We are a start-up supplying police bomb-disposal teams, and their officers still walk up to suspect packages in flats and stairwells. We need a remote-controlled tracked robot that climbs stairs and has a light arm for looking, placing and picking up.

1. Build 50 a year. The first units must be with users within four months. Users will ask for changes, so the arm and running gear must come off without remaking the body.
2. Climb and descend stairs of 175 mm rise and 250 mm going (35°), without slamming down at the top.
3. Carry 20 kg of equipment on its back, on those stairs too.
4. Drive at 0.9 m/s or more on the flat, and work for an hour of mixed driving on one charge.
5. Pass through an 850 mm opening and turn on the spot on a 1,200 mm square landing.
6. Clear obstacles 75 mm high under the body.
7. Weigh no more than 65 kg without its load, so that two people can lift it.
8. The arm holds 0.1 kg at 450 mm from its lifting joint. It grips objects up to 120 mm wide, ahead, to either side and on the floor in front.
9. The operator sees the way ahead and the gripper at work, also in the dark.
10. Work outdoors in dust and rain, to IP54.
11. A person beside the robot can stop every drive by hand, without relying on software. It must then stay where it is on a stair.
12. Charge from our 29.4 V, 5 A chargers, which have a GX16 plug.
13. The maker is a sheet-metal and machining shop. There are no moulds or press dies, and one fitter assembles with hand tools.

# The design

**What the stairs ask**

My mass budget is 50 kg. Adding up the pieces gives about 58 kg, so I size for 58 plus the 20 kg load: 78 kg, or 765 N.

- Climbing: 765 × sin 35° = 439 N. Each drive needs 439 / 2 × 0.102 m = 22.4 N m before track losses.
- Step noses lie √(175² + 250²) = 305 mm apart.
- The arm's load is small, but it acts 0.5 m out.

**1. Short tracks with swinging flippers**

One long fixed track is the simple answer. To span two step pitches it needs 610 mm on the ground. Turning on the spot at a friction of 0.8 then takes 0.8 × 765 × 0.61 / 4 = 93 N m, which is 20 N m at each drive. It also drops over the top step with nothing to catch it.

I put 272 mm of main track on the ground and add two flippers, 409 mm between axles, on the front axle. Set 9° down, they stretch the support to 823 mm. Raised, they cut the turning torque to 9 N m a drive. The front axle is only 134 mm up, below a 175 mm riser, so the flippers also make the first contact. A second pair at the rear would add about 15 kg and break the mass limit.

**2. One shaft swings both flippers**

A second flipper drive would add about 6 kg and leave about 1 kg of the mass allowance. One cross shaft turns both, so they can't move independently.

- Take the centre of mass no farther forward than 140 mm behind the flipper axis, with the rear rollers as pivot. Lifting the nose needs 765 × 279 / 828 × 0.409 = 105 N m.
- The worm box gives 47 N m. A 16-tooth pinion on a 42-tooth gear makes it 47 × 42 / 16 × 0.98 = 121 N m. A slip clutch caps it at 145.
- At 145 N m the module 2 teeth carry 145 / 0.042 = 3,450 N. With a form factor of 0.35 that is 3,450 / (22 × 2 × 0.35) = 224 MPa, so both gears are hardened 42CrMo4.
- Two keyways leave a 17 mm core in the 25 mm shaft ends: 16 × 145,000 / (π × 17³) = 150 MPa. That calls for heat-treated 42CrMo4.

The right wall bearing locates the shaft and the left one floats 1.5 mm either way, so wall spacing doesn't load them.

**3. The main track drives the flipper track**

A motor in each flipper would need cables through a turning joint. Instead an aluminium sleeve runs on the cross shaft and joins the front sprocket to the flipper's root wheel. Fourteen teeth at 40 mm and 28 notches at 20 mm both feed 560 mm a turn, so the two tracks run at one speed.

**4. Drive motors lie lengthwise**

A motor with its gear housing is 263 mm long. Two in line across the hull need 526 mm, and there are 364. Hollow-shaft worm boxes let them lie fore and aft. Each gives 1.11 × 30 × 0.75 = 25 N m at 100 rpm, or 1.07 m/s. The 20 mm C45 shaft runs in two 6204 bearings of its own, and the gearbox's hollow output floats on its key.

**5. Tension comes from the upper rollers**

Sliding an end axle would move a gearbox or the flipper shaft. Jack screws lift the two upper rollers on each side instead, 11 mm down and 32 mm up from their nominal place. Sprockets and wheels are PA6, turned and milled, since moulds are ruled out. Three 5 mm dowels drive each rear disc: 20 N m / 0.02 m / 3 = 333 N on 5 × 8 mm, or 8 MPa. Guide lips between the lug rows keep the track 2.5 mm off the hull.

**6. A folded hull with everything bolted on**

The hull is 3 mm 5052, cut, folded and welded. Milling it from solid wastes metal, and a bolted frame with loose panels adds long joints to seal. Doublers of 6 mm back the walls at the rear axles. The track frames bolt on from outside, and the arm leaves with the lid. The lid sits on the heads of four closed rivet nuts, which set its 6 mm foam to 4 mm.

A bare lid would give two people nothing to grip and the 20 kg load nothing to be lashed to, so it has four bow handles. Their screws pass the lid outside the foam and let no water into the hull. In a lift the four M6 knobs hold the hull, so they must be tight. With the centre of mass 140 mm behind the flipper axis, the front two take 58 × 9.81 × 340 / 532 / 2 = 182 N each. The front handles stand 202 mm behind the front knobs. There a 22 mm rib and 60 mm of lid, with a section modulus of 513 mm³, bear 182 × 202 / 513 = 72 MPa, against a yield of about 190, but only about 65 where the rib's welds have softened it. That is too much even without a jerk, so the ribs must be deeper before a lift is tested.

**7. A servo arm, since the load is 0.1 kg**

Geared joints with brakes and seals would suit heavier work, but they add mass at every joint. I use double-shaft bus servos in bent 2 mm brackets with 12 mm tubes. At full reach the load asks 0.5 N m of the shoulder, and the four servos beyond it 1.1. With brackets, camera head and leads I estimate 2.6 N m, against 3.4 rated. The 0.8 left won't carry the brakes that point 11 below asks for: at only 100 g each, those at elbow, wrist and claw add 0.1 × 9.81 × (0.14 + 0.36 + 0.44) = 0.9 N m. A 50 mm bore bearing takes the tipping moment off the base servo.

**8. Power, stopping and cables**

- The 25.2 V, 20 Ah pack holds 504 Wh. Rated currents of 17, 17, 6 and 4 A add up to 44 A behind a 60 A fuse.
- The stop button is in series with the contactor coil, the drive enable and the three spring-applied brakes.
- Nose and arm each have a camera and two lamps.
- Four arm leads pass a grommet beside the turntable and hang behind the arm with slack for every joint. One plug under the lid frees them.

**Making**

- Plates and brackets: laser-cut and bent where needed. Holes stay clear of bends.
- Hubs, housings, shafts and wheels: turned from bar or cast rod, then milled or drilled in jigs.
- Gears: hobbed, with hardened teeth.
- Sensor bar, camera case and servo skirt: sintered PA12, which needs no tool.
- Bought: tracks, gearmotors, servos, bearings, battery, drivers, radios and handles.

**Assembly and service**

1. Press in clinch nuts and studs, weld and coat the hull, then set the rivet nuts.
2. Fit the drive housings with their shafts, then the gearmotors from inside.
3. Fit the right wall bearing and lay in the flipper gearing. Slide the cross shaft through from the left and add the left bearing.
4. Bolt on the track frames. Slide each main track on together with its two sprockets, jacks down, then fit the outer wheels.
5. Build each flipper on its sleeve.
6. Fit panels, electronics tray, harness and battery.
7. Screw the handles to the lid, build the arm on it, plug it in and close with four knobs.

**Check against the brief**

1. Volume and changes: met in layout; no piece made in the shop needs a mould or die. Delivery of tracks and gearmotors within four months is to be confirmed.
2. Stairs: missed by the sum; to be tested once changed. When a nose leaves the rear rollers, the next is 305 mm ahead of them but the centre of mass at most 279 mm, and the slope shifts its weight back by another 0.7 of its height (tan 35°), so the robot tips back. The main track must bear farther back and the flipper drive be stronger, both worked out with the load on. Even with the centre of mass only at axle height, the track needs 305 − 279 + 0.7 × 134 = 120 mm more, which costs turning torque and raises the nose lift to 765 × 399 / 948 × 0.409 = 132 N m, against 121. The front sprocket's track runs 35 mm above the line of support, so the robot will rock as noses pass. At the top the flippers must let it down without slamming; the torque for that is still to be worked out with the load on, then tested.
3. 20 kg load: missed on stairs, as point 2 is. The lid's four handles lash it: 20 × 9.81 × sin 35° = 113 N down the slope, or 28 N a handle. The drives are to be tested: 22.4 N m against 25 leaves 10% for track losses.
4. Speed: met at motor rated speed, 1.07 m/s. One hour: to be tested; the pack allows a mean of 504 W.
5. Width: met, 746 mm over the hub screws. Turning: a 1,040 mm circle as drawn, with flippers and arm upright; to be checked with the track of point 2, which moves the turning centre back.
6. Clearance: met, 82 mm under the screw heads.
7. Mass: about 58 kg as drawn, inside 65 but over my own budget; to be weighed with what points 2, 10 and 11 add. Two people lift it from the sides by the lid's four handles, behind the raised flippers and clear of the tracks; the lift is missed by the sum until the lid's welded ribs are deeper, and is then to be tested.
8. Arm: reach met, 500 mm with the claw open; opening met, 140 mm. It turns 90° each way, with the flippers lowered when it works over the side, and reaches the floor ahead. Holding 0.1 kg is to be tested.
9. Views: to be tested. The two cameras have lamps, but show one picture at a time. The open claw's tips lie about 28° below the arm camera's axis, so the cameras have lenses 120° wide and 90° high, which see 45° below it. The operator's handset and screen are still to be chosen.
10. IP54: hull to be tested, the lid foam above all. Missed on the arm, whose servos and camera head aren't sealed. Both must be.
11. Stop: met in the circuit; brake holding on a stair is to be tested. The arm has no brakes and sinks when stopped, with any package it holds. Its turntable, which would swing on a stair, its lifting joints and its claw need spring-applied brakes, and the shoulder a stronger drive that lifts these and the seals of point 10.
12. Charging: met on plug and voltage, and on current by the sum; a full charge is to be tested. Blade fuses bear about 75% for hours, so a 5 A one would have no margin at the charger's full 5 A. The charging lead has 7.5 A, which bears 7.5 × 0.75 = 5.6 A.
13. Maker: met on moulds and dies. Missed in part on hand tools: bearings, dowels and clinch nuts need a bench press. Question to the buyer: may the fitter use one?

One fit needs care on the first unit: the sprocket dowels enter holes of their own size beside a pilot.

**To do next**

Draw what points 2, 7, 10 and 11 ask for. The model below lacks it and can't be released before.

design.py (build123d, millimetres) builds the pieces and their assembly, and ends with product, the parts list, where each made piece names the folder of its shop programs. Its other words: bodies: what moves as one, the first standing still; joins: how the copies of a body hold; joints: a tree, each at 0 in the pose drawn; couples: gears, screws, belts and cables; rolls: how it runs on the floor; cables: drawn only; order: each copy with the way it comes from, and how far; show: about six seconds of the product at work; along: threaded on before the wire is fixed; carries: the load of its use; yearly: how many are made in a year; spec: the ratings, loads, sizes and flows of such a product; drives: what moves each axis; tools: tool points with their payload. Part 1 of 4:

FILE: design.py
"""Tracked flipper robot with a five-axis servo arm. x forward, y to its left, z up; the flipper axis is at x = 0."""

import math
from collections import defaultdict
from contextlib import contextmanager
from functools import cache

from build123d import *


# ---------------------------------------------------------------- standard sizes
PITCH = {2: 0.4, 2.5: 0.45, 3: 0.5, 4: 0.7, 5: 0.8, 6: 1.0, 8: 1.25}
CLEAR = {2: 2.4, 2.5: 2.9, 3: 3.4, 4: 4.5, 5: 5.5, 6: 6.6, 8: 9.0}
CLINCH = {4: (5.4, 7.9, 2), 5: (6.4, 8.7, 2), 6: (8.7, 11, 4)}  # shank, body, height
WASHERS = {5: (10, 1), 6: (18, 1.6)}  # captive on their screws: diameter, thickness
COUNTERSUNK = {3: (6.72, 2), 6: (13.44, 4)}  # ISO 10642: head, key
RIVET_NUT, RIVET_HEAD, RIVET_THREAD = (9, 19), (13, 4), (5, 15)  # M6, closed end, spacer head, as set
BEARINGS = {"6001": (12, 28, 8), "6204": (20, 47, 14), "6205": (25, 52, 15), "6805": (25, 37, 7), "6806": (30, 42, 7), "6810": (50, 65, 7), "6811": (55, 72, 9)}
KEY_DEPTH = {6: (3.5, 2.8), 8: (4.0, 3.3)}  # DIN 6885, in the shaft and in the hub
SLIP = 0.04  # comes off a shaft that slides into its bore
SNUG, TIGHT, NYLON_TIGHT = 0.01, 0.02, 0.09  # interference of a bearing with a steel shaft, with other metal seats, and with nylon, which grows when warm
SLIDING = 0.03  # play of a bearing's ring on a seat where it slides
REAMING = (0.2, 0.5)  # a reamer's stock, and how far it stops short of the drill's cone
TAPPING_PILOT = 2.3

# ---------------------------------------------------------------- blind threads: size and depth
POST_THREAD, ROLLER_AXLE_THREAD, FLIPPER_AXLE_THREAD, DRIVE_THREAD, CROSS_THREAD = (6, 13), (6, 18), (6, 12), (6, 12), (8, 18)
ENCODER_THREAD, ROOT_THREAD, HOLDER_THREAD, PIVOT_THREAD, TIE_THREAD, HUB_THREAD = (3, 9), (4, 11), (3, 7), (3, 6), (4, 9), (5, 11.5)

# ---------------------------------------------------------------- hull
SHEET, THIN, PLATE = 3, 2, 4
HALF = 185
INSIDE = HALF - SHEET
NOSE_X, TAIL_X = 82, -649
BOTTOM_Z, CREASE_Z, RIM_Z, WALL_TOP = 86, 216, 270.5, 276  # the rim is sunk between the side walls
FLOOR_Z = BOTTOM_Z + SHEET
SLOPE = 52
SLOPE_LENGTH = (RIM_Z - CREASE_Z) / math.sin(math.radians(SLOPE))
SLOPE_TOP_X, WALL_REAR_X = [TAIL_X + (z - CREASE_Z) / math.tan(math.radians(SLOPE)) for z in (RIM_Z, WALL_TOP)]
RIM_TOP = RIM_Z + SHEET
LID_GASKET, LID_GASKET_FREE, GASKET_WIDTH = RIVET_HEAD[1], 6, 6
STOP_WASHER, PANEL_GASKET, PANEL_GASKET_FREE = 9, 0.8, 1.2  # M4 washers set the panels' gap
LID_Z = RIM_TOP + LID_GASKET  # the lid is screwed down onto the rivet nuts' heads
LID_TOP = LID_Z + SHEET
LID_REAR_X = -602
HATCH = (-587, 71, 142)  # rear, front and half width of the opening
RIB_INSET, RIB_DEPTH, CROSS_RIB_DEPTH = 3, 22, 12  # a frame under the lid keeps it flat on its gasket
KNOBS = [(x, side * 156) for x in (52, -480) for side in (1, -1)]
HANDLE, HANDLE_HOLES, HANDLE_THREAD = (132, 12, 50), [(-60, 0), (60, 0)], (6, 13)  # length, thickness and height; the threads in its feet
HANDLES = [(x, side * 156) for x in (-150, -380) for side in (1, -1)]  # outside the lid's gasket, and clear of the arm and the knobs
HANDLE_SCREWS = [(x + along, y) for x, y in HANDLES for along, _ in HANDLE_HOLES]
NOSE_PANEL, NOSE_PANEL_Z = (214, 56), 193
NOSE_SCREWS = (200, 46)
NOSE_WINDOW, NOSE_STUDS, STUD_TAB = (184, 34), (88, 41), 7
SENSOR_BAR, BAR_SCREWS, BAR_BOSS, BAR_RELIEF = (180, 32, 19), (170, 16), 6, 0.5
LAMP_Y, RANGER_Y = 32, 64
REAR_PANEL, REAR_PANEL_UP = (216, 56), 39
REAR_SCREWS = (206, 44)
REAR_WINDOW, REAR_STUDS, REAR_BRIDGE = (188, 42), [(-30, 0), (30, 0)], 12
ANTENNAS = [(-88, 13), (88, 13)]  # on the rear panel, seen from behind
STOP_AT, SWITCH_AT, CHARGE_AT, DISPLAY_AT = (62, -3), (-55, 10), (-72, -9), (0, 0)
BUTTON_HOLE, CHARGE_HOLE, ANTENNA_HOLE, DISPLAY_HOLE, SWITCH_HOLE = 22.3, 16.2, 6.5, (45.4, 26.4), (19.4, 13.2)
PANEL_SEAL, PANEL_SEAL_FREE = 0.8, 1  # the flat rubber seals that come with the rear panel's units
RADIO_X, RADIO_Z = -490, 241
DOUBLER_T, DOUBLER_HALF, DOUBLER_SHOULDER, DOUBLER_TOP_HALF = 6, 58, 25, 20  # it backs the wall round each rear axle, from floor to rim
DOUBLER_SCREWS = [(0, 131), (13, 131), (9, 119)]  # from the rear axle; they are countersunk, since the track runs past them

# ---------------------------------------------------------------- main tracks
AXLE_Z, WHEELBASE = 134, 552
TRACK_Y, TRACK_WIDTH, TRACK_PITCH, TRACK_LINKS = 238, 100, 40, 43
TRACK_BAND, TRACK_CORD = 8, 1.9
TRACK_RIB, TRACK_LUG, LUG_ROW = (10, 7, 4), (20, 7, 14), (8, 25)  # base, top, height; a row's edges from the middle
RIB_END = (1, 5)  # from a track's edge to a rib's foot and to its top
END_BOW, TOP_BOW = 900, 2500  # the stiff track arches between its wheels
REAR_D, REAR_TEETH = 200, 16
FRONT_D, FRONT_TEETH = 174.5, 14  # a turn feeds 560 of track, as it does on the flipper's root wheel
SPROCKET_T, TOOTH_DEPTH, SPROCKET_LAND, SPROCKET_FILLET = 22, 20, 10, 6.5
SPROCKET_GAP, SPROCKET_RECESS = 24, 8
DISC_WEB = SPROCKET_T - SPROCKET_RECESS
HUB_HALF = SPROCKET_GAP / 2 + DISC_WEB
LIP_T, LIP_UNDER, LIP_BEVEL, LIP_PLAY = 4, 3, (4, 1.5), 0.5  # each disc's guide lip runs between the rows of lugs: thickness, depth under the teeth's tips, lead-in, play
LIP_FACE, NECK_END = LUG_ROW[0] - LIP_PLAY - SPROCKET_GAP / 2, 0.1 - SPROCKET_GAP / 2  # from a disc's hub face; a pair's necks all but meet, and share a side load
SPROCKET_DOWEL, SPROCKET_DOWEL_HOLE = (5, 40), 9  # through the hub's flange, into both discs
REAR_BORE, REAR_RECESS, REAR_CIRCLE, REAR_BOLTS = 30, 51, 40, 6
FRONT_RECESS, FRONT_CIRCLE, FRONT_BOLTS = 84, 71, 4
REAR_POCKET, FRONT_POCKET, ROOT_POCKET = (61, 148, 17), (94, 123, 17), (78, 116, 29)  # inner and outer diameter, depth
ROLLER_D, WHEEL_T, WHEEL_BOSS = 78, 17, 3
WHEEL_POCKET, WHEEL_FIT = (26, 64, 12), 11.9  # the pocket faces the frame; the bore is a light press on the axle
FRAME_X, FRAME_GAP = -283, 36
ROAD_Z = TRACK_RIB[2] + TRACK_BAND + ROLLER_D / 2
ROAD_WHEELS = [(x, ROAD_Z - AXLE_Z) for x in (-136, -41, 41, 136)]  # from the frame's middle, at axle height
UPPER_X, UPPER_UP = 117, 93
UPPER_ROLLERS = [(-UPPER_X, UPPER_UP), (UPPER_X, UPPER_UP)]
FRAME_TOP, FRAME_EAR, SCALLOP_UP = 84, 22, 12  # between its ears the frame's lower edge stands above the axles, clear of lugs that a stair's nose lifts
FRAME_BOLTS = [(0, 76), (-76, -20), (0, -20), (76, -20)]
FRAME_TIES = [(side * x, z) for side in (1, -1) for x, z in ((115, -62), (88, 74))]  # behind the wheels
SPACER_SPIGOT, SPIGOT_DEPTH = 10, 8  # through the frames, and into the standoff
ROLLER_HUB_D, ROLLER_SPIGOT, ROLLER_HUB_HALF = 38, 34, 23
SLIDE_LEAN, SLIDE_DOWN, SLIDE_UP = 10, 11, 32  # the upper rollers' slides lean with the track's load; their travel gives 5 of slack and 19 of take-up
GUIDE_DOWN, JACK_DOWN, JACK_BAR, JACK_LENGTH = 37, 55, (22, 10, 6), 80  # the bars, from the roller; their width, tenon and thickness
CHEEK_HEAD, CHEEK_W, CHEEK_Y = 43, 22, FRAME_GAP / 2 - PLATE - 0.2
FRAME_IN = TRACK_Y - FRAME_GAP / 2 - PLATE
FRAME_OUT = TRACK_Y + FRAME_GAP / 2 + PLATE

# ---------------------------------------------------------------- drives
WALL_HOLE, HOUSING_FLANGE, HOUSING_CIRCLE, HOUSING_FACE = 68, 96, 84, 195
SEAL_T = 7
WALL_BEARING_Y = HOUSING_FACE - SEAL_T - 1  # outer face of the bearing behind each seal
DRIVE_BOX = dict(side=82, width=64, worm=36, pilot=47, circle=58, thread=(5, 12))  # the worm gearboxes
SWING_BOX = dict(side=84, width=72, worm=40, pilot=55, circle=70, thread=(6, 14))
PILOT_UP, HOLLOW_D, WORM_WHEEL_SEAT = 2, 28, (34, 40)  # a gearbox's own bearings hold its output by the shoulders of the worm wheel's seat
GEARBOX_Y = 136  # a drive gearbox's outer face
OUTPUT_GAP, DRIVE_PLAY = 3, 0.2  # from a gearbox's output to the inner bearing, and from that bearing to its shoulder in the housing
CIRCLIP, CIRCLIP_GROOVE, CENTRE_HOLE = (1.2, 2.6, 4), (19, 1.3), 5  # DIN 471 for a shaft of 20: thickness, width and lugs; its groove
GEARBOX_HALF, SWING_HALF = [box["width"] / 2 + PILOT_UP for box in (DRIVE_BOX, SWING_BOX)]
GEARBOX_MID = GEARBOX_Y - DRIVE_BOX["width"] / 2
DRIVE_D, DRIVE_SHOULDER_D, DRIVE_KEY = 20, 25, (6, 6, 40)
DRIVE_START, DRIVE_END = GEARBOX_MID - GEARBOX_HALF + 1, TRACK_Y + HUB_HALF - 1
CROSS_D, CROSS_MID_D, CROSS_END, CROSS_KEY = 25, 30, 355, (8, 7, 32)  # two keys to each seat
CROSS_SHOULDER, CROSS_FLOAT, CROSS_SEAL = 170, 1.5, (32, 45)  # the right bearing locates the shaft, and the left one floats either way
CROSS_BEARING_Y = CROSS_SHOULDER + BEARINGS["6205"][2]
MODULE, GEAR_TEETH, PINION_TEETH, PINION_SHIFT, BACKLASH = 2, 42, 16, 0.3, 0.12
PINION_X = -MODULE * (GEAR_TEETH + PINION_TEETH) / 2
MOTOR_PLATE_Y, MOTOR_PLATE_T, WALL_PLATE_T, PLATE_MARGIN = 130, 8, 6, 12
SWING_MID = MOTOR_PLATE_Y - SWING_BOX["width"] / 2
GEAR_START, GEAR_Y, GEAR_FACE, PINION_Y, PINION_FACE = 132, 145, 22, 143, 26
GEAR_KEY_Y, GEAR_SCREW_Y, GEAR_HUB_D, PINION_NECK = 149.5, 141.5, 49, 26
GEAR_POSTS = [(50, -30), (50, 30), (-112, 30), (-112, -30)]
GEAR_POST_D, POST_SEAT = 18, (18.1, 2)
ENCODER_D, ENCODER_T, ENCODER_CIRCLE, ENCODER_GAP = 66, 20, 60, 0.5

# ---------------------------------------------------------------- flippers
FLIPPER_UP, FLIPPER_LENGTH, FLIPPER_Y = 71, 409, 330
BELT_WIDTH, BELT_LINKS, BELT_BAND, BELT_CORD = 50, 65, 4, 1.5
BELT_RIB, BELT_LUG, BELT_ROW = (7, 2.5, 4), (7, 3, 7), (4, 11)
ROOT_D, ROOT_NOTCHES, TIP_D, TIP_NOTCHES = 175, 28, 124, 20
NOTCH_W, NOTCH_DEPTH = 8.6, 9.5
GUIDE_WEB = 2 * BELT_ROW[0] - 1  # left in the notches, it runs between the two rows of lugs
FLIPPER_WHEEL_W, FLIPPER_GAP = 36, 44
PLATE_IN, PLATE_OUT = FLIPPER_Y - FLIPPER_GAP / 2 - PLATE, FLIPPER_Y + FLIPPER_GAP / 2 + PLATE
PLATE_ROOT_R, PLATE_TIP_R = 60, 33
FLIPPER_ROLLERS = [(160, -42), (281, -35)]
FLIPPER_POSTS = [(107, 33), (213, 23), (331, 14)]
SPARE_HOLES = [(105, -30), (222, -39), (333, -18)]
PLATE_EAR, EAR_BLEND = 13, 12
CHEVRON_START, CHEVRON_STEP, CHEVRON_W = 101, 56, 7
CHEVRON_REACH = (32, 32, 32, 32, 25)
TRIANGLE_BACK, TRIANGLE = 42, (18, 26)
TAB_AT, TAB, TAB_TENON = 385, (42, 12), 20
TENSION_CAP, TENSION_UP = (22, 12), 6
SLEEVE_D, SLEEVE_BORE, SLEEVE_END, ROOT_CIRCLE, ROOT_WEB = 58, 34, 316, 47, 7
SLEEVE_START, SLEEVE_WAIST, SLEEVE_RELIEF = TRACK_Y - HUB_HALF, (44, 266, 288), (39, 260)
SLEEVE_FLOAT = 1.5  # the inner bearing slides so far either way on the cross collar
ROOT_DOWEL, ROOT_DOWEL_HOLE, ROOT_CLAMP = (4, 16), 10, (40, 62)  # six dowels drive the root wheel; the ring that holds it on
ROOT_DOWEL_CLEAR = ROOT_DOWEL[0] + 0.2  # their holes in the root wheel, which its pilot alone centres
ROOT_DOWEL_MOUTH = ROOT_DOWEL_CLEAR + 1  # a lead-in, since the dowels enter before the pilot
ROOT_BEARING_Y = 292.5  # it carries the inner plate
ROOT_RING, ROOT_SPIGOT, RING_CIRCLE = (78, 96, 6), (64, 70), 86  # barrel, flange and its thickness; bore and outside
HUB_Y, HUB_STEPS, HUB_SPACER_D = 320, [(38, 12), (46, 16), (56, 32)], 32
HUB_CAP_D, HUB_CIRCLE = 62, 45
HUB_CAP_T, HUB_BOSS = 6, (26, 3)

# ---------------------------------------------------------------- battery and electronics
BATTERY, BATTERY_AT = (220, 140, 80), (-155, -44)
STRAP_X, STRAP_W, STRAP_FOOT = 65, 25, 20
PAD, PAD_FREE = 4, 6
STRAP_SCREW_Y = BATTERY[1] / 2 + 13
DECK, DECK_X, DECK_Z = (250, 276), -435, 214
DECK_POSTS = [(x, side * 44) for x in (100, -45) for side in (1, -1)]  # from the deck's middle, as all that follows
DRIVER, DRIVERS_AT = (90, 56, 30), [(73, 88), (73, -88), (73, 0)]
CONVERTER, CONVERTER_AT = (100, 60, 28), (-62, 98)
CONTACTOR, CONTACTOR_AT = (64, 36, 42), (-88, -114)
FUSE_BOX, FUSE_AT = (70, 22, 22), (-16, -122)
FUSE_BLOCK, BLOCK_AT, WAY_PITCH = (110, 36, 20), (-44, -72), 16  # five fused ways, each with its negative beside it
UNIT_EAR = 5  # from a unit's end to its screw
BOARD, BOARD_AT, BOARD_HOLES, BOARD_UP, STANDOFF_D = (120, 76, 1.6), (-58, 0), (110, 66), 10, 4.2
PLUG_ROW, PLUG_PITCH = 32, 2.5
PLUGS = {  # the board's keyed sockets: x, row, pins
    "supply": (-44, 1, 3), "display": (-33, 1, 2), "video": (-19, 1, 5), "arm": (-0.5, 1, 6), "drivers": (27, 1, 4), "left brake": (42, 1, 2), "flipper brake": (46, 0.6, 2),
    "receiver": (-43, -1, 3), "stop": (-31, -1, 2), "coil": (-20, -1, 2), "encoder": (-8, -1, 3), "nose": (16, -1, 10), "right brake": (42, -1, 2)}
SOCKET, SOCKET_Y, SOCKET_UP = (8, 14, 14), 16, 12  # on the ends of drivers and converter
STUD, STUD_X = (8, 8), 14  # on contactor, fuse holder and fuse block
CONNECTOR, CONNECTOR_X, CONNECTOR_STUDS = (50, 40, 24), -135, [(0, -26), (0, 26)]  # under the lid
CLIP, CLIP_SLOT, CLIPS_X, CLIP_Z = (19, 26, 5.6), (18, 3.2), (-65, -145, -235), 197.5  # on the right wall

# ---------------------------------------------------------------- arm
BASE_X, BASE_D, BASE_CIRCLE, BASE_CLOCK, BASE_LEGS = 18, 108, 97, 30, 15
BASE_Z = LID_TOP + BASE_LEGS
GASKET, GASKET_FREE = 1.5, 2.2
SKIRT_D, SKIRT_T = 72, BASE_LEGS - 2 * GASKET
RING_T, LEG_D, DECK_D, DECK_TOP, HOLDER_SCREWS = 11, 7, 86, 317, 24
RING_TOP = BASE_Z + THIN + RING_T
GROMMET_AT, GROMMET_HOLE, LEAD_D, LEAD_PITCH, LEAD_SQUEEZE = (18, -62), 22, 3.5, 4.4, 0.3
SHOULDER_X, SHOULDER_Z = 53, 337
UPPER_ARM, FOREARM = 143, 212
UPPER_LEAN, FOREARM_UP, HAND_UP = 16, 33, 13
HORN_UP, HORN_T = 5, 3.5
BIG = dict(back=50, nose=15, half=24, horn=24, circle=16, screw=3, holes=[(x, z) for x in (-21, -43) for z in (-9.5, 9.5)])
SMALL = dict(back=30, nose=10, half=19, horn=20, circle=14, screw=2, holes=[(x, z) for x in (-15, -23) for z in (-6.5, 6.5)])
FORK_WEB, FORK_W, FORK_HOLES = 30, 28, (42, 16)
ELBOW_WEB, WRIST_WEB, SMALL_W = 56, 36, 25  # the holders' webs, from their axes
TUBE_D, TUBE_WALL = 12, 1.5
FLANGE, FLANGE_BOSS, FLANGE_CIRCLE, FLANGE_PIN = (26, 3.5), (15, 9), 20, 6.2
COLLARS, COLLAR_D, COLLAR_W, COLLAR_EAR, COLLAR_SCREW, COLLAR_SLIT = (78, 127), 18, 9, (14.5, 4), 11.5, 1
TIE, TIE_HEAD, TIES = (2.5, 1), 4.5, [COLLARS[1] + side * 7 for side in (-1, 1)]  # two cable ties strap the wrist's lead onto a collar: width and thickness, head, places
HAND_WEB, ROLL_Y = 59, -8
HEAD_WEB, HEAD, HEAD_BACK, HEAD_U = 48, (84, 44, 18), 3, -10
HEAD_LAMP_Y, HEAD_SCREW_Y, BACK_SCREW, BACK_RECESS = 25, 13, 16, 1
BROW = 7  # the blend from the head's top into its face
CHIN, HOOD_D, HOOD_SILL = (5, 3, 9), 24, 13  # the chin's reach, and its height at tip and root
LAMP, CAMERA, LENS, RANGER, SHOULDER_W = (22, 10), (19, 16), (15, 7), (28, 12), 1.3
CLAW_WEB = HAND_WEB + HORN_UP
JAW_U, JAW_MODULE, JAW_TEETH, JAW_CLOSE = 83, 2, 17, 53
JAW_Y = JAW_MODULE * JAW_TEETH / 2
JAW_W = SMALL["half"] + HORN_UP
TINE_CENTRE, TINE_R, TINE_W, TINE_TIP = (43, 24), 34, 6.4, 58
JAW_POSTS, JAW_SPACERS = (173, 158, 143), (124, 104)  # angles along the tine
TINE_GAP = 8
TINE_Z = JAW_W - TINE_GAP - THIN
PIVOT_D, PIVOT_PLAY, JAW_BUSH_D = 6, 0.06, 8


# ---------------------------------------------------------------- shared features
def polar(radius, degrees, about=(0, 0)):
    return (about[0] + radius * math.cos(math.radians(degrees)), about[1] + radius * math.sin(math.radians(degrees)))


def circle_of(diameter, count, start=0):
    return [polar(diameter / 2, start + 360 * k / count) for k in range(count)]


def corners(width, height):
    return [(x * width / 2, y * height / 2) for x in (-1, 1) for y in (-1, 1)]


def unit_screws(size, at=(0, 0)):
    return [(at[0] + end * (size[0] / 2 - UNIT_EAR), at[1]) for end in (-1, 1)]


def section(*points):
    """Half of an axial section, from (diameter, z) corners."""
    with BuildSketch(Plane.XZ) as half:
        Polygon(*[(d / 2, z) for d, z in points], align=None)
    return half.sketch


def stepped(outside, inside=(), start=0, edge=0.5):
    """Half section of a turned piece from rows of (diameter, z where it ends), with its outer corners chamfered."""

    def run(rows):
        starts = [start] + [z for _, z in rows]
        return [Vector(d / 2, z) for (d, z1), z0 in zip(rows, starts) for z in (z0, z1)]

    loop = run(outside) + run(inside or [(0, outside[-1][1])])[::-1]
    points = []
    for before, at, after in zip(loop[-1:] + loop[:-1], loop, loop[1:] + loop[:1]):
        come, go = at - before, after - at
        size = min(edge, round(0.3 * min(come.length, go.length), 1))
        outer_corner = at.X > 0 and size > 0.1 and come.cross(go).Z > 0
        points += [at - come.normalized() * size, at + go.normalized() * size] if outer_corner else [at]
    return section(*[(2 * p.X, p.Y) for p in points])


def drill_depth(thread, depth):
    return depth + 3 * PITCH[thread]


class TappedHole(BasePartObject):
    """A blind thread down -z, with its tap drill and the drill's point beyond."""

    def __init__(self, thread, depth):
        core, drilled = thread - PITCH[thread], drill_depth(thread, depth)
        with BuildPart() as hole:
            revolve(section((0, 0), (thread, 0), (thread, -depth), (core, -depth), (core, -drilled), (0, -drilled - 0.3 * core)))
        super().__init__(hole.part, mode=Mode.SUBTRACT)


class DowelHole(BasePartObject):
    """A blind reamed hole down -z, with its drill and the drill's point beyond."""

    def __init__(self, diameter, depth):
        core, drilled = diameter - REAMING[0], depth + REAMING[1]
        with BuildPart() as hole:
            revolve(section((0, 0), (diameter, 0), (diameter, -depth), (core, -depth), (core, -drilled), (0, -drilled - 0.3 * core)))
        super().__init__(hole.part, mode=Mode.SUBTRACT)


def end_planes(low, high):
    return [Plane.XY.offset(high), Plane((0, 0, low), x_dir=(1, 0, 0), z_dir=(0, 0, -1))]


def keyseat(diameter, key, *middles):
    """Floors of round-ended keyseats on the +x side of a shaft."""
    with BuildSketch(Plane.YZ.offset(diameter / 2 - KEY_DEPTH[key[0]][0])) as seats:
        with Locations(*[(0, z) for z in middles]):
            SlotOverall(key[2], key[0], rotation=90)
    return seats.sketch


def keyway_top(bore, key):
    return bore / 2 + KEY_DEPTH[key[0]][1]


def keyway(bore, key, count=1):
    with BuildSketch() as way:
        with PolarLocations(0, count):
            Rectangle(keyway_top(bore, key), key[0], align=(Align.MIN, Align.CENTER))
    return way.sketch


def strip(line, thickness):
    """Section of a bent sheet: line is one face, the metal lies to its left, and inside radii are one thickness."""
    line = [Vector(*p) for p in line]
    ways = [(b - a).normalized() for a, b in zip(line, line[1:])]
    lefts = [Vector(-w.Y, w.X) for w in ways]
    other = [p + (m + n) * (thickness / (1 + m.dot(n))) for p, m, n in zip(line, lefts[:1] + lefts, lefts + lefts[-1:])]
    with BuildSketch() as bent:
        with BuildLine():
            Polyline(*line, *other[::-1], close=True)
        make_face()
        for k in range(1, len(line) - 1):
            outer, inner = (line[k], other[k]) if ways[k - 1].cross(ways[k]).Z > 0 else (other[k], line[k])
            fillet(bent.vertices().sort_by_distance(inner)[0], thickness)
            fillet(bent.vertices().sort_by_distance(outer)[0], 2 * thickness)
    return bent.sketch


def channel(web, tips, half):
    """The outer face of a 2 mm channel: its web's inside at x = web, its legs' insides at y = +-half, out to x = tips."""
    way = 1 if web > tips else -1
    return [(tips, -way * (half + THIN)), (web + way * THIN, -way * (half + THIN)), (web + way * THIN, way * (half + THIN)), (tips, way * (half + THIN))]


def involute_teeth(module, teeth, backlash, turns, shift=0):
    """A root disc with involute teeth at the given angles."""
    pitch_r = module * teeth / 2
    base_r, root_r, tip_r = pitch_r * math.cos(math.radians(20)), pitch_r - (1.25 - shift) * module, pitch_r + (1 + shift) * module
    thickness = module * (math.pi / 2 + 2 * shift * math.tan(math.radians(20))) - backlash

    def half_angle(r):
        unroll = lambda a: math.tan(a) - a
        return math.degrees(thickness / (2 * pitch_r) + unroll(math.radians(20)) - unroll(math.acos(min(base_r / r, 1))))

    foot_r = max(base_r, root_r)
    radii = (foot_r, (foot_r + 2 * pitch_r) / 3, tip_r)
    with BuildSketch() as tooth:
        with BuildLine():
            for hand in (1, -1):
                ThreePointArc(*[polar(r, hand * half_angle(r)) for r in radii])
            ThreePointArc(polar(tip_r, half_angle(tip_r)), (tip_r, 0), polar(tip_r, -half_angle(tip_r)))
            Polyline(*[polar(r, hand * half_angle(foot_r)) for r, hand in ((foot_r, 1), (root_r - 1, 1), (root_r - 1, -1), (foot_r, -1))])
        make_face()
    with BuildSketch() as wheel:
        Circle(root_r)
        with Locations(*[Rot(0, 0, turn) for turn in turns]):
            add(tooth.sketch)
    return wheel.sketch


class Loop:
    """The way of a track, anticlockwise round wheels (x, y, radius, bow): bow is the radius of the span to the next, or 0 if that is straight."""

    def __init__(self, wheels, cord, links, first_lug):
        self.cord, self.links, self.runs, spans = cord, links, [], []
        for (x0, y0, r0, bow), (x1, y1, r1, _) in zip(wheels, wheels[1:] + wheels[:1]):
            reach, heading = math.hypot(x1 - x0, y1 - y0), math.atan2(y1 - y0, x1 - x0)
            if bow:
                leave = heading - math.acos(((bow - r1) ** 2 - (bow - r0) ** 2 - reach**2) / (2 * (bow - r0) * reach))
                centre = polar(r0 - bow, math.degrees(leave), (x0, y0))
                spans.append((math.degrees(leave), math.degrees(math.atan2(y1 - centre[1], x1 - centre[0])), centre, bow))
            else:
                leave = math.degrees(heading - math.acos((r0 - r1) / reach))
                spans.append((leave, leave, None, 0))
        for k, ((x, y, r, _), (leave, land, centre, bow)) in enumerate(zip(wheels, spans)):
            following = wheels[(k + 1) % len(wheels)]
            self.runs.append(((x, y), (x, y), r, spans[k - 1][1], (leave - spans[k - 1][1]) % 360))
            if bow:
                self.runs.append((centre, centre, bow, leave, (land - leave) % 360))
            else:
                self.runs.append((polar(r, leave, (x, y)), polar(following[2], leave, following), 0, leave, 0))
        self.lengths = [math.dist(a, b) + math.radians(sweep) * (r + cord) for a, b, r, _, sweep in self.runs]
        self.start = math.radians((first_lug - self.runs[0][3]) % 360) * (wheels[0][2] + cord)

    def point(self, run, part, out=0):
        a, b, r, start, sweep = run
        return polar(r + out, start + sweep * part, (a[0] + (b[0] - a[0]) * part, a[1] + (b[1] - a[1]) * part))

    def spots(self, per_link=1):
        """Point on the inner face and outward direction of each lug or rib."""
        whole, count = sum(self.lengths), self.links * per_link
        for k in range(count):
            way = (self.start + k * whole / count) % whole
            for run, length in zip(self.runs, self.lengths):
                if way <= length:
                    yield self.point(run, way / length), run[3] + run[4] * way / length
                    break
                way -= length

    def lug_toward(self, direction):
        return min((turn for _, turn in self.spots()), key=lambda turn: abs((turn - direction + 180) % 360 - 180))

    def outline(self, out):
        with BuildSketch() as inside:
            with BuildLine():
                for run in self.runs:
                    if run[4]:
                        ThreePointArc(*[self.point(run, part, out) for part in (0, 0.5, 1)])
                    else:
                        Line(self.point(run, 0, out), self.point(run, 1, out))
            make_face()
        return inside.sketch

    def places(self, per_link=1):
        """x points outward from the inner face."""
        return [Location(at, turn) for at, turn in self.spots(per_link)]


MAIN_LOOP = Loop(
    [(0, 0, FRONT_D / 2, END_BOW), (FRAME_X + UPPER_X, UPPER_UP, ROLLER_D / 2, TOP_BOW), (FRAME_X - UPPER_X, UPPER_UP, ROLLER_D / 2, END_BOW), (-WHEELBASE, 0, REAR_D / 2, END_BOW),
     (FRAME_X + ROAD_WHEELS[0][0], ROAD_WHEELS[0][1], ROLLER_D / 2, 0), (FRAME_X + ROAD_WHEELS[-1][0], ROAD_WHEELS[-1][1], ROLLER_D / 2, END_BOW)],
    TRACK_CORD, TRACK_LINKS, 0)
FLIPPER_LOOP = Loop(
    [(0, 0, ROOT_D / 2, 0), *[(*at, ROLLER_D / 2, 0) for at in FLIPPER_ROLLERS], (FLIPPER_LENGTH, 0, TIP_D / 2, 0)],
    BELT_CORD, BELT_LINKS, 180 - FLIPPER_UP % (360 / ROOT_NOTCHES))


# ---------------------------------------------------------------- hull
SLOPE_END = polar(SLOPE_LENGTH - 0.3, SLOPE, (TAIL_X, CREASE_Z))
BELLY_LINE = [SLOPE_END, (TAIL_X, CREASE_Z), (TAIL_X, BOTTOM_Z), (NOSE_X, BOTTOM_Z), (NOSE_X, RIM_Z)]
NOSE_PLANE = Plane((NOSE_X, 0, NOSE_PANEL_Z), x_dir=(0, 1, 0), z_dir=(1, 0, 0))
_x, _z = polar(REAR_PANEL_UP, SLOPE, (TAIL_X, CREASE_Z))
REAR_PLANE = Plane((_x, 0, _z), x_dir=(0, -1, 0), z_dir=(-math.sin(math.radians(SLOPE)), 0, math.cos(math.radians(SLOPE))))
STRAP_STUDS = corners(2 * STRAP_X, 2 * STRAP_SCREW_Y)
HOUSING_BOLTS = circle_of(HOUSING_CIRCLE, 4, 45)
BASE_BOLTS = circle_of(BASE_CIRCLE, 4, BASE_CLOCK)


def nose_window():
    with BuildSketch() as window:
        RectangleRounded(*NOSE_WINDOW, 3)
        with Locations(*corners(*NOSE_STUDS)):
            Circle(STUD_TAB, mode=Mode.SUBTRACT)
    return window.sketch


def rear_window():
    with BuildSketch() as window:
        RectangleRounded(*REAR_WINDOW, 3)
        with Locations(*REAR_STUDS):
            Rectangle(REAR_BRIDGE, REAR_PANEL[1], mode=Mode.SUBTRACT)
        fillet(window.vertices().filter_by(lambda v: abs(v.X) < REAR_WINDOW[0] / 4), 2)
    return window.sketch


@cache
def make_belly():
    with BuildPart() as belly:
        extrude(Plane.XZ * strip(BELLY_LINE, SHEET), amount=INSIDE, both=True)
        for plane, window, screws, studs in ((NOSE_PLANE, nose_window(), NOSE_SCREWS, corners(*NOSE_STUDS)), (REAR_PLANE, rear_window(), REAR_SCREWS, REAR_STUDS)):
            with BuildSketch(plane):
                add(window)
                with Locations(*corners(*screws)):
                    Circle(CLINCH[4][0] / 2)
                with Locations(*studs):
                    Circle(CLEAR[4] / 2)
            extrude(amount=-SHEET, mode=Mode.SUBTRACT)
        with BuildSketch(Plane.XY.offset(BOTTOM_Z)):
            with Locations(BATTERY_AT), Locations(*STRAP_STUDS):
                Circle(5 / 2)  # clinch studs
            with Locations((DECK_X, 0)), Locations(*DECK_POSTS):
                Circle(CLEAR[6] / 2)
        extrude(amount=SHEET, mode=Mode.SUBTRACT)
    return belly.part


def wall_screws(outside):
    """The doubler's screws on a wall's outer face, which is its upper (1) or lower (-1) one."""
    return [Plane((x - WHEELBASE, AXLE_Z + z, max(0, outside * SHEET)), x_dir=(1, 0, 0), z_dir=(0, 0, outside)) for x, z in DOUBLER_SCREWS]


def side_wall(posts, outside):
    with BuildPart() as wall:
        with BuildSketch() as outline:
            Polygon((WALL_REAR_X, WALL_TOP), *BELLY_LINE[1:-1], (NOSE_X, WALL_TOP), align=None)
            fillet(outline.vertices().filter_by(lambda v: v.Y < WALL_TOP - 1), 2 * SHEET)
            for x, hole in ((0, CLINCH[5][0]), (-WHEELBASE, CLEAR[5])):
                with Locations((x, AXLE_Z)):
                    Circle(WALL_HOLE / 2 + 0.15, mode=Mode.SUBTRACT)
                    with Locations(*HOUSING_BOLTS):
                        Circle(hole / 2, mode=Mode.SUBTRACT)
            for x, spots, hole in ((FRAME_X, FRAME_BOLTS, CLINCH[6][0]), (0, posts, CLEAR[6])):
                for at in spots:
                    with Locations((x, AXLE_Z)), Locations(at):
                        Circle(hole / 2, mode=Mode.SUBTRACT)
        extrude(amount=SHEET)
        with Locations(*wall_screws(outside)):
            CounterSinkHole(CLEAR[3] / 2, COUNTERSUNK[3][0] / 2, counter_sink_angle=90)
    return wall.part


@cache
def make_left_wall():
    return side_wall(GEAR_POSTS, -1)


@cache
def make_right_wall():
    return side_wall([], 1)


@cache
def make_wall_doubler():
    half = [(DOUBLER_HALF, FLOOR_Z - AXLE_Z), (DOUBLER_HALF, DOUBLER_SHOULDER), (DOUBLER_TOP_HALF, RIM_Z - AXLE_Z)]
    with BuildPart() as doubler:
        with BuildSketch():
            Polygon(*half, *[(-x, z) for x, z in half[::-1]], align=None)
            Circle(WALL_HOLE / 2 + 0.3, mode=Mode.SUBTRACT)
        extrude(amount=DOUBLER_T)
        with Locations(*HOUSING_BOLTS):
            Hole(CLINCH[5][0] / 2)
        with Locations(*DOUBLER_SCREWS):
            Hole(3 / 2)  # M3
    return doubler.part


def deck_outline(rear, front, half, radius):
    with BuildSketch() as outline:
        with Locations(((rear + front) / 2, 0)):
            RectangleRounded(front - rear, 2 * half, radius)
    return outline.sketch


def hatch_outline(out=0):
    return deck_outline(HATCH[0] - out, HATCH[1] + out, HATCH[2] + out, 8 + out)


@cache
def make_rim():
    with BuildPart() as rim:
        with BuildSketch():
            add(deck_outline(SLOPE_TOP_X + 1, NOSE_X, INSIDE, 1.5))
            add(hatch_outline(), mode=Mode.SUBTRACT)
            with Locations(*KNOBS):
                Circle(RIVET_NUT[0] / 2, mode=Mode.SUBTRACT)
        extrude(amount=SHEET)
    return rim.part


@cache
def make_lid_gasket():
    with BuildPart() as gasket:
        with BuildSketch():
            add(hatch_outline(1 + GASKET_WIDTH))
            add(hatch_outline(1), mode=Mode.SUBTRACT)
        extrude(amount=LID_GASKET_FREE)
    return gasket.part


def servo_window(play):
    with BuildSketch() as window:
        with Locations(((SMALL["nose"] - SMALL["back"]) / 2, 0)):
            RectangleRounded(SMALL["nose"] + SMALL["back"] + 2 * play, 2 * (SMALL["nose"] + play), 1)
    return window.sketch


BASE_SERVO_CLOCK = 90


@cache
def make_lid():
    with BuildPart() as lid:
        with BuildSketch():
            add(deck_outline(LID_REAR_X, NOSE_X, HALF, 2))
            with Locations(*KNOBS, *HANDLE_SCREWS):
                Circle(CLEAR[6] / 2, mode=Mode.SUBTRACT)
            with Locations((BASE_X, 0)):
                add(servo_window(1), rotation=BASE_SERVO_CLOCK, mode=Mode.SUBTRACT)
                with Locations(*BASE_BOLTS):
                    Circle(CLEAR[4] / 2, mode=Mode.SUBTRACT)
            with Locations(GROMMET_AT):
                Circle(GROMMET_HOLE / 2, mode=Mode.SUBTRACT)
            with Locations((CONNECTOR_X, 0)), Locations(*CONNECTOR_STUDS):  # clinch studs
                Circle(3 / 2, mode=Mode.SUBTRACT)
        extrude(amount=SHEET)
    return lid.part


RIB_REAR, RIB_FRONT, RIB_HALF = HATCH[0] + RIB_INSET, HATCH[1] - RIB_INSET, HATCH[2] - RIB_INSET


def rib(length, depth, lead_in):
    with BuildPart() as bar:
        with BuildSketch() as outline:
            Rectangle(length, depth, align=(Align.CENTER, Align.MAX))
            chamfer(outline.vertices().group_by(Axis.Y)[0], lead_in)
        extrude(amount=SHEET)
    return bar.part


@cache
def make_lid_rib():
    return rib(RIB_FRONT - RIB_REAR, RIB_DEPTH, RIB_DEPTH - CROSS_RIB_DEPTH)


@cache
def make_lid_cross_rib():
    return rib(2 * (RIB_HALF - SHEET), CROSS_RIB_DEPTH, 2)


NOSE_UNITS = [("Range sensor", -RANGER_Y, RANGER), ("Nose lamp", -LAMP_Y, LAMP), ("Camera", 0, CAMERA), ("Nose lamp", LAMP_Y, LAMP), ("Range sensor", RANGER_Y, RANGER)]


def gasket_outline(size, screws, mouth):
    """A panel's outline, with a pocket that holds each corner's washer and is open to the nearer edge."""
    with BuildSketch() as outline:
        RectangleRounded(*size, 3)
        for x, y in corners(*screws):
            with Locations((x, y)):
                Circle(STOP_WASHER / 2, mode=Mode.SUBTRACT)
            with Locations((x + math.copysign(mouth[0], x), y + math.copysign(mouth[1], y))):
                Rectangle(5.5, 5.5, mode=Mode.SUBTRACT)
    return outline.sketch


@cache
def make_nose_gasket():  # it seals each lens and lamp too
    with BuildPart() as gasket:
        with BuildSketch():
            add(gasket_outline(NOSE_PANEL, NOSE_SCREWS, (0, 4)))
            for piece, y, body in NOSE_UNITS:
                with Locations((y, 0)):
                    Circle((LENS[0] if piece == "Camera" else body[0] - 2 * SHOULDER_W) / 2, mode=Mode.SUBTRACT)
            for spots, hole in ((NOSE_STUDS, STOP_WASHER), (BAR_SCREWS, BAR_BOSS + 0.5)):
                with Locations(*corners(*spots)):
                    Circle(hole / 2, mode=Mode.SUBTRACT)
        extrude(amount=PANEL_GASKET_FREE)
    return gasket.part


@cache
def make_rear_gasket():
    with BuildPart() as gasket:
        with BuildSketch():
            add(gasket_outline(REAR_PANEL, REAR_SCREWS, (4, 0)))
            RectangleRounded(*REAR_WINDOW, 3, mode=Mode.SUBTRACT)
        extrude(amount=PANEL_GASKET_FREE)
    return gasket.part


@cache
def make_nose_panel():
    with BuildPart() as panel:
        with BuildSketch():
            RectangleRounded(*NOSE_PANEL, 3)
            Circle(LENS[0] / 2 + 1, mode=Mode.SUBTRACT)
            for y, body in ((LAMP_Y, LAMP), (RANGER_Y, RANGER)):
                with GridLocations(2 * y, 0, 2, 1):
                    Circle(body[0] / 2 - 1, mode=Mode.SUBTRACT)
            for spots, hole in ((NOSE_SCREWS, CLEAR[4]), (BAR_SCREWS, CLEAR[3]), (NOSE_STUDS, 4)):
                with Locations(*corners(*spots)):
                    Circle(hole / 2, mode=Mode.SUBTRACT)
        extrude(amount=THIN)
    return panel.part


@cache
def make_sensor_bar():
    width, height, depth = SENSOR_BAR
    with BuildPart() as bar:
        with BuildSketch(Plane.XY.offset(-BAR_RELIEF)):
            RectangleRounded(width, height, 3)
            with Locations(*corners(*NOSE_STUDS)):
                Circle(STUD_TAB + 0.5, mode=Mode.SUBTRACT)
        extrude(amount=BAR_RELIEF - depth)
        with BuildSketch(Plane.XY.offset(-BAR_RELIEF)):
            with Locations(*corners(*BAR_SCREWS)):
                Circle(BAR_BOSS / 2)
        extrude(amount=BAR_RELIEF + PANEL_GASKET)
        with BuildSketch():
            Rectangle(CAMERA[0] + 0.6, CAMERA[0] + 0.6)
        extrude(amount=-CAMERA[1], mode=Mode.SUBTRACT)
        Hole(4)
        for y, body in ((LAMP_Y, LAMP), (RANGER_Y, RANGER)):
            with GridLocations(2 * y, 0, 2, 1):
                CounterBoreHole(4, body[0] / 2 + 0.3, body[1])
        with Locations(Plane.XY.offset(PANEL_GASKET)), Locations(*corners(*BAR_SCREWS)):
            Hole(TAPPING_PILOT / 2, 10)
    return bar.part


@cache
def make_rear_panel():
    with BuildPart() as panel:
        with BuildSketch():
            RectangleRounded(*REAR_PANEL, 3)
            for spots, hole in ((corners(*REAR_SCREWS), CLEAR[4]), (REAR_STUDS, 4), (ANTENNAS, ANTENNA_HOLE), ([STOP_AT], BUTTON_HOLE), ([CHARGE_AT], CHARGE_HOLE)):
                with Locations(*spots):
                    Circle(hole / 2, mode=Mode.SUBTRACT)
            for at, hole in ((DISPLAY_AT, DISPLAY_HOLE), (SWITCH_AT, SWITCH_HOLE)):
                with Locations(at):
                    Rectangle(*hole, mode=Mode.SUBTRACT)
        extrude(amount=THIN)
    return panel.part


@cache
def make_battery_frame():
    with BuildPart() as frame:
        with BuildSketch():
            RectangleRounded(BATTERY[0] + 20, BATTERY[1] + 2 * (STRAP_FOOT + THIN), 5)
            RectangleRounded(BATTERY[0] + 0.6, BATTERY[1] + 0.6, 3, mode=Mode.SUBTRACT)
            with Locations(*STRAP_STUDS):
                Circle(CLEAR[5] / 2, mode=Mode.SUBTRACT)
        extrude(amount=SHEET)
    return frame.part


_wall, _top = BATTERY[1] / 2 + THIN, BATTERY[2] + PAD - SHEET
STRAP_LINE = [(-_wall - STRAP_FOOT, 0), (-_wall, 0), (-_wall, _top), (_wall, _top), (_wall, 0), (_wall + STRAP_FOOT, 0)]


@cache
def make_battery_strap():
    with BuildPart() as strap:
        extrude(Plane.YZ * strip(STRAP_LINE, THIN), amount=STRAP_W / 2, both=True)
        with GridLocations(0, 2 * STRAP_SCREW_Y, 1, 2):
            Hole(CLEAR[5] / 2)
    return strap.part


@cache
def make_battery_pad():
    with BuildPart() as pad:
        with BuildSketch():
            RectangleRounded(STRAP_W - 1, BATTERY[1] - 10, 2)
        extrude(amount=PAD_FREE)
    return pad.part


DECK_UNITS = [("Motor driver", DRIVER, DRIVERS_AT), ("Servo converter", CONVERTER, [CONVERTER_AT]), ("Contactor", CONTACTOR, [CONTACTOR_AT]), ("Fuse box", FUSE_BOX, [FUSE_AT]), ("Fuse block", FUSE_BLOCK, [BLOCK_AT])]
DECK_NUTS = [at for _, size, spots in DECK_UNITS for spot in spots for at in unit_screws(size, spot)]
BOARD_SCREWS = [(BOARD_AT[0] + x, BOARD_AT[1] + y) for x, y in corners(*BOARD_HOLES)]


@cache
def make_deck():
    with BuildPart() as deck:
        with BuildSketch():
            RectangleRounded(*DECK, 8)
            for spots, hole in ((DECK_POSTS, CLEAR[6]), (DECK_NUTS, CLINCH[4][0]), (BOARD_SCREWS, STANDOFF_D)):
                with Locations(*spots):
                    Circle(hole / 2, mode=Mode.SUBTRACT)
        extrude(amount=THIN)
    return deck.part


@cache
def make_controller_board():
    with BuildPart() as board:
        with BuildSketch():
            Rectangle(*BOARD[:2])
            with Locations(*corners(*BOARD_HOLES)):
                Circle(3.2 / 2, mode=Mode.SUBTRACT)
        extrude(amount=BOARD[2])
    return board.part

def post(diameter, length, thread=POST_THREAD):
    with BuildPart() as pillar:
        revolve(stepped([(diameter, length)]))
        with Locations(*end_planes(0, length)):
            TappedHole(*thread)
    return pillar.part


def spacer(diameter, bore, length):
    with BuildPart() as tube:
        revolve(stepped([(diameter, length)], [(bore, length)], edge=0.3))
    return tube.part


@cache
def make_deck_post():
    return post(12, DECK_Z - FLOOR_Z)


# ---------------------------------------------------------------- main tracks
HUB_HOLE = ROLLER_SPIGOT + 0.3


def on_slide(down):
    return polar(-down, 90 - SLIDE_LEAN, (UPPER_X, UPPER_UP))


@cache
def make_side_frame():
    end = ROAD_WHEELS[-1]
    edge = end[1] + SCALLOP_UP
    with BuildPart() as frame:
        with BuildSketch() as outline:
            with BuildLine():
                Polyline((0, FRAME_TOP), (UPPER_X + 26, FRAME_TOP), (UPPER_X + 26, 70), (128, 50))
                ThreePointArc((128, 50), (114, 0), (128, -50))
                Polyline((128, -50), polar(FRAME_EAR, 55, end), (end[0], edge), (0, edge), (0, FRAME_TOP))
            make_face()
            with Locations(*ROAD_WHEELS[2:]):
                Circle(FRAME_EAR)
            fillet(outline.vertices().filter_by(lambda v: v.X > 0 and abs(v.Y - edge) < 0.01), SCALLOP_UP)
            with Locations(on_slide(0)):  # the upper roller's hub sinks into this notch
                SlotCenterToCenter(2 * SLIDE_DOWN, HUB_HOLE + 0.7, rotation=90 - SLIDE_LEAN, mode=Mode.SUBTRACT)
            fillet(outline.vertices().filter_by(lambda v: v.X > 0 and v.Y > FRAME_TOP - 0.01), 3)
            with Locations(on_slide(GUIDE_DOWN), on_slide(JACK_DOWN)):
                Rectangle(JACK_BAR[1] + 0.4, JACK_BAR[2] + 0.4, rotation=-SLIDE_LEAN, mode=Mode.SUBTRACT)
            with Locations((37, 50)):
                RectangleRounded(40, 40, 2, mode=Mode.SUBTRACT)
            for at, length, turn in (((37, -6), 40, 0), ((93, -5), 38, 110), ((91, 41), 32, 114), ((80, -50), 32, 0)):
                with Locations(at):
                    SlotOverall(length, 7, rotation=turn, mode=Mode.SUBTRACT)
            with Locations((FRAME_BOLTS[-1][0], FRAME_BOLTS[-1][1] - 12)):
                Circle(2.5, mode=Mode.SUBTRACT)
            mirror(about=Plane.YZ)
            for spots, hole in ((ROAD_WHEELS, HUB_HOLE), (FRAME_BOLTS, SPACER_SPIGOT + 0.3), (FRAME_TIES, CLEAR[4])):
                with Locations(*spots):
                    Circle(hole / 2, mode=Mode.SUBTRACT)
        extrude(amount=PLATE)
    return frame.part


@cache
def make_frame_spacer():
    end = FRAME_GAP + PLATE - 0.5
    with BuildPart() as tube:
        revolve(stepped([(SPACER_SPIGOT + TIGHT, 0), (14, FRAME_GAP), (SPACER_SPIGOT, end)], [(CLEAR[6], end)], start=0.5 - PLATE - SPIGOT_DEPTH, edge=0.3))
    return tube.part


@cache
def make_hull_standoff():
    length = FRAME_IN - HALF
    with BuildPart() as standoff:
        revolve(stepped([(22, length)], [(CLEAR[6], length - SPIGOT_DEPTH), (SPACER_SPIGOT, length)], edge=0.3))
    return standoff.part


@cache
def make_frame_tie():
    return post(10, FRAME_GAP, TIE_THREAD)


def slide_bar(hole):
    with BuildPart() as bar:
        with BuildSketch():
            Rectangle(JACK_BAR[0], 2 * CHEEK_Y - 0.2)
            Rectangle(JACK_BAR[1], FRAME_GAP + 2 * PLATE)
            Circle(hole / 2, mode=Mode.SUBTRACT)
        extrude(amount=JACK_BAR[2])
    return bar.part


@cache
def make_jack_bar():
    return slide_bar(6)  # M6


@cache
def make_guide_bar():
    return slide_bar(CLEAR[6])


@cache
def make_slide_cheek():  # two hold an upper roller's hub, and slide on the bars' tenons
    top, bottom = GUIDE_DOWN - JACK_BAR[2] / 2 - SLIDE_DOWN, JACK_DOWN + JACK_BAR[2] / 2 + SLIDE_UP
    with BuildPart() as cheek:
        with BuildSketch() as outline:
            Circle(CHEEK_HEAD / 2)
            RectangleRounded(CHEEK_W, bottom + 6, 3, align=(Align.CENTER, Align.MAX))
            fillet(outline.vertices().filter_by(lambda v: -CHEEK_HEAD / 2 < v.Y < -CHEEK_HEAD / 4), 10)
            Circle(HUB_HOLE / 2, mode=Mode.SUBTRACT)
            with Locations((0, -top)):
                Rectangle(JACK_BAR[1] + 0.3, bottom - top, align=(Align.CENTER, Align.MAX), mode=Mode.SUBTRACT)
        extrude(amount=PLATE)
    return cheek.part


AXLE_D, AXLE_SEAT_D, AXLE_SEAT = BEARINGS["6001"]
AXLE_SHOULDER_D, AXLE_CLEAR_D, AXLE_HALF = 15, 24, ROLLER_HUB_HALF + WHEEL_BOSS + WHEEL_T


def roller_hub(shoulder):
    half, seat = ROLLER_HUB_HALF, ROLLER_HUB_HALF - AXLE_SEAT
    with BuildPart() as hub:
        revolve(stepped([(ROLLER_SPIGOT, -shoulder), (ROLLER_HUB_D, shoulder), (ROLLER_SPIGOT, half)], [(AXLE_SEAT_D - TIGHT, -seat), (AXLE_CLEAR_D, seat), (AXLE_SEAT_D - TIGHT, half)], start=-half))
    return hub.part


@cache
def make_roller_hub():
    return roller_hub(FRAME_GAP / 2)


@cache
def make_upper_hub():
    return roller_hub(CHEEK_Y)


@cache
def make_roller_axle():  # the wheel screws' washers bear on its ends, so that their preload passes no nylon
    end, seat = AXLE_HALF, ROLLER_HUB_HALF - AXLE_SEAT
    with BuildPart() as axle:
        revolve(stepped([(AXLE_D - SLIP, -ROLLER_HUB_HALF), (AXLE_D + SNUG, -seat), (AXLE_SHOULDER_D, seat), (AXLE_D + SNUG, ROLLER_HUB_HALF), (AXLE_D - SLIP, end)], start=-end))
        with Locations(*end_planes(-end, end)):
            TappedHole(*ROLLER_AXLE_THREAD)
    return axle.part


@cache
def make_road_wheel():
    with BuildPart() as wheel:
        revolve(stepped([(17, WHEEL_BOSS), (ROLLER_D, WHEEL_BOSS + WHEEL_T)], [(WHEEL_FIT, WHEEL_BOSS + WHEEL_T)], edge=0.4))
        extrude(ring_pocket(*WHEEL_POCKET[:2], WHEEL_BOSS), amount=WHEEL_POCKET[2], mode=Mode.SUBTRACT)
    return wheel.part


def sprocket_gap(diameter, teeth):
    """One gap, on +x: two crowned flanks and a round root."""
    tip_r, root_r = diameter / 2, diameter / 2 - TOOTH_DEPTH
    centre = (root_r + SPROCKET_FILLET, 0)
    mouth = 180 / teeth - math.degrees(SPROCKET_LAND / 2 / tip_r)
    foot, tip = polar(SPROCKET_FILLET, 112, centre), polar(tip_r, mouth)
    flip = lambda p: (p[0], -p[1])
    with BuildSketch() as gap:
        with BuildLine():
            root = ThreePointArc(flip(foot), (root_r, 0), foot)
            flank = TangentArc(foot, tip, tangent=root % 1)
            mirror(flank, about=Plane.XZ)
            Polyline(tip, (tip_r + 4, tip[1] + 4), (tip_r + 4, -tip[1] - 4), flip(tip))
        make_face()
    return gap.sketch


def ring_pocket(inner, outer, z=0):
    with BuildSketch(Plane.XY.offset(z)) as ring:
        Circle(outer / 2)
        Circle(inner / 2, mode=Mode.SUBTRACT)
    return ring.sketch


def lip_diameters(diameter):
    """A guide lip, and the neck that carries it, just under the roots of the teeth."""
    return diameter - 2 * LIP_UNDER, diameter - 2 * TOOTH_DEPTH - 1


def sprocket_blank(diameter, bore, recess, pocket):
    lip, neck = lip_diameters(diameter)
    with BuildPart() as blank:
        revolve(stepped([(neck, LIP_FACE - LIP_T), (lip, 0), (diameter, SPROCKET_T)], [(pocket[1], 0), (bore, DISC_WEB), (recess, SPROCKET_T)], start=NECK_END))
    return blank.part


def sprocket(diameter, teeth, bore, recess, pocket, bolts, dowels):
    (lip, neck), (lead, bevel) = lip_diameters(diameter), LIP_BEVEL
    with BuildPart() as disc:
        add(sprocket_blank(diameter, bore, recess, pocket))
        revolve(section((neck, 0), (neck, LIP_FACE), (lip - 2 * lead, LIP_FACE), (lip, LIP_FACE - bevel), (lip, 0)), mode=Mode.SUBTRACT)
        with BuildSketch():
            with PolarLocations(0, teeth):
                add(sprocket_gap(diameter, teeth))
            with Locations(*bolts):
                Circle(CLEAR[5] / 2)
        extrude(amount=SPROCKET_T, mode=Mode.SUBTRACT)
        extrude(ring_pocket(*pocket[:2]), amount=pocket[2], mode=Mode.SUBTRACT)
        with BuildSketch():
            with Locations(*dowels):
                Circle(SPROCKET_DOWEL[0] / 2)
        extrude(amount=SPROCKET_DOWEL_HOLE, mode=Mode.SUBTRACT)
    return disc.part


REAR_HOLES, REAR_DOWELS = circle_of(REAR_CIRCLE, REAR_BOLTS, 180 / REAR_BOLTS), circle_of(REAR_CIRCLE, REAR_BOLTS // 2, 180)
FRONT_HOLES, FRONT_DOWELS = circle_of(FRONT_CIRCLE, FRONT_BOLTS, 180 / FRONT_BOLTS), circle_of(FRONT_CIRCLE, FRONT_BOLTS // 2)


@cache
def make_rear_sprocket():
    return sprocket(REAR_D, REAR_TEETH, REAR_BORE, REAR_RECESS, REAR_POCKET, REAR_HOLES, REAR_DOWELS)


@cache
def make_front_sprocket():
    return sprocket(FRONT_D, FRONT_TEETH, SLEEVE_D, FRONT_RECESS, FRONT_POCKET, FRONT_HOLES, FRONT_DOWELS)


@cache
def make_sprocket_hub():
    with BuildPart() as hub:
        revolve(stepped([(REAR_BORE - SLIP, -SPROCKET_GAP / 2), (55, SPROCKET_GAP / 2), (REAR_BORE - SLIP, HUB_HALF)], [(DRIVE_D, HUB_HALF)], start=-HUB_HALF))
        extrude(keyway(DRIVE_D, DRIVE_KEY), amount=HUB_HALF, both=True, mode=Mode.SUBTRACT)
        with Locations(*REAR_HOLES):
            Hole(5 / 2)  # M5
        with Locations(*REAR_DOWELS):
            Hole(SPROCKET_DOWEL[0] / 2)
    return hub.part


END_WASHER = (28, 5)


@cache
def make_end_washer():
    diameter, thick = END_WASHER
    with BuildPart() as washer:
        revolve(section((CLEAR[6], 0), (diameter - 1, 0), (diameter, 0.5), (diameter, thick - 0.5), (diameter - 1, thick), (13.5, thick), (CLEAR[6], thick - (13.5 - CLEAR[6]) / 2)))
    return washer.part


# ---------------------------------------------------------------- drives; the z of housings, shafts, gears and sleeve is the distance from the robot's middle
DRIVE_KEYS = (GEARBOX_MID, TRACK_Y)
INNER_BEARING_Y = GEARBOX_MID + GEARBOX_HALF + OUTPUT_GAP
GEARBOX_BOLTS, SWING_BOLTS = [circle_of(box["circle"], 4, 45) for box in (DRIVE_BOX, SWING_BOX)]
ENCODER_SCREWS = circle_of(ENCODER_CIRCLE, 4)


@cache
def make_drive_housing():  # the outer bearing is pressed in; the inner one slides, so that neither is preloaded
    _, seat, width = BEARINGS["6204"]
    with BuildPart() as housing:
        revolve(stepped([(WALL_HOLE, HALF), (HOUSING_FLANGE, HOUSING_FACE)], [(seat + SLIDING, INNER_BEARING_Y + width + DRIVE_PLAY), (41, WALL_BEARING_Y - width), (seat - TIGHT, HOUSING_FACE)], start=GEARBOX_Y))
        with BuildSketch(Plane.XY.offset(GEARBOX_Y)):
            with Locations(*HOUSING_BOLTS, *GEARBOX_BOLTS):
                Circle(CLEAR[5] / 2)
        extrude(amount=HOUSING_FACE - GEARBOX_Y, mode=Mode.SUBTRACT)
    return housing.part


@cache
def make_drive_shaft():  # a retaining ring holds its inner bearing; the gearbox's hollow output floats on the greased key
    width, (groove, groove_width) = BEARINGS["6204"][2], CIRCLIP_GROOVE
    with BuildPart() as shaft:
        revolve(stepped([(DRIVE_D - SLIP, INNER_BEARING_Y), (DRIVE_D + SNUG, INNER_BEARING_Y + width), (DRIVE_SHOULDER_D, WALL_BEARING_Y - width), (DRIVE_D + SNUG, WALL_BEARING_Y), (DRIVE_D - SLIP, DRIVE_END)], start=DRIVE_START))
        extrude(keyseat(DRIVE_D, DRIVE_KEY, *DRIVE_KEYS), amount=DRIVE_D, mode=Mode.SUBTRACT)
        extrude(ring_pocket(groove, DRIVE_SHOULDER_D, INNER_BEARING_Y), amount=-groove_width, mode=Mode.SUBTRACT)
        revolve(section((0, DRIVE_START), (CENTRE_HOLE, DRIVE_START), (0, DRIVE_START + CENTRE_HOLE / 2)), mode=Mode.SUBTRACT)
        with Locations((0, 0, DRIVE_END)):
            TappedHole(*DRIVE_THREAD)
    return shaft.part


@cache
def make_drive_collar():  # the seal runs on it
    return spacer(28, DRIVE_D, SLEEVE_START - WALL_BEARING_Y)


def wall_housing(seat, shoulder, threads):
    """The bearing goes in from inside, the seal from outside."""
    with BuildPart() as housing:
        revolve(stepped([(WALL_HOLE - SLIP, HALF), (HOUSING_FLANGE, HOUSING_FACE)], [(seat, shoulder), (CROSS_SEAL[1] - 2, HOUSING_FACE - SEAL_T), (CROSS_SEAL[1] - TIGHT, HOUSING_FACE)], start=CROSS_SHOULDER))
        with BuildSketch(Plane.XY.offset(HALF)):
            with Locations(*HOUSING_BOLTS):
                Circle(CLEAR[5] / 2)
        extrude(amount=HOUSING_FACE - HALF, mode=Mode.SUBTRACT)
        for at in threads:
            with Locations(end_planes(CROSS_SHOULDER, HOUSING_FACE)[1]), Locations(at):
                TappedHole(*ENCODER_THREAD)
    return housing.part
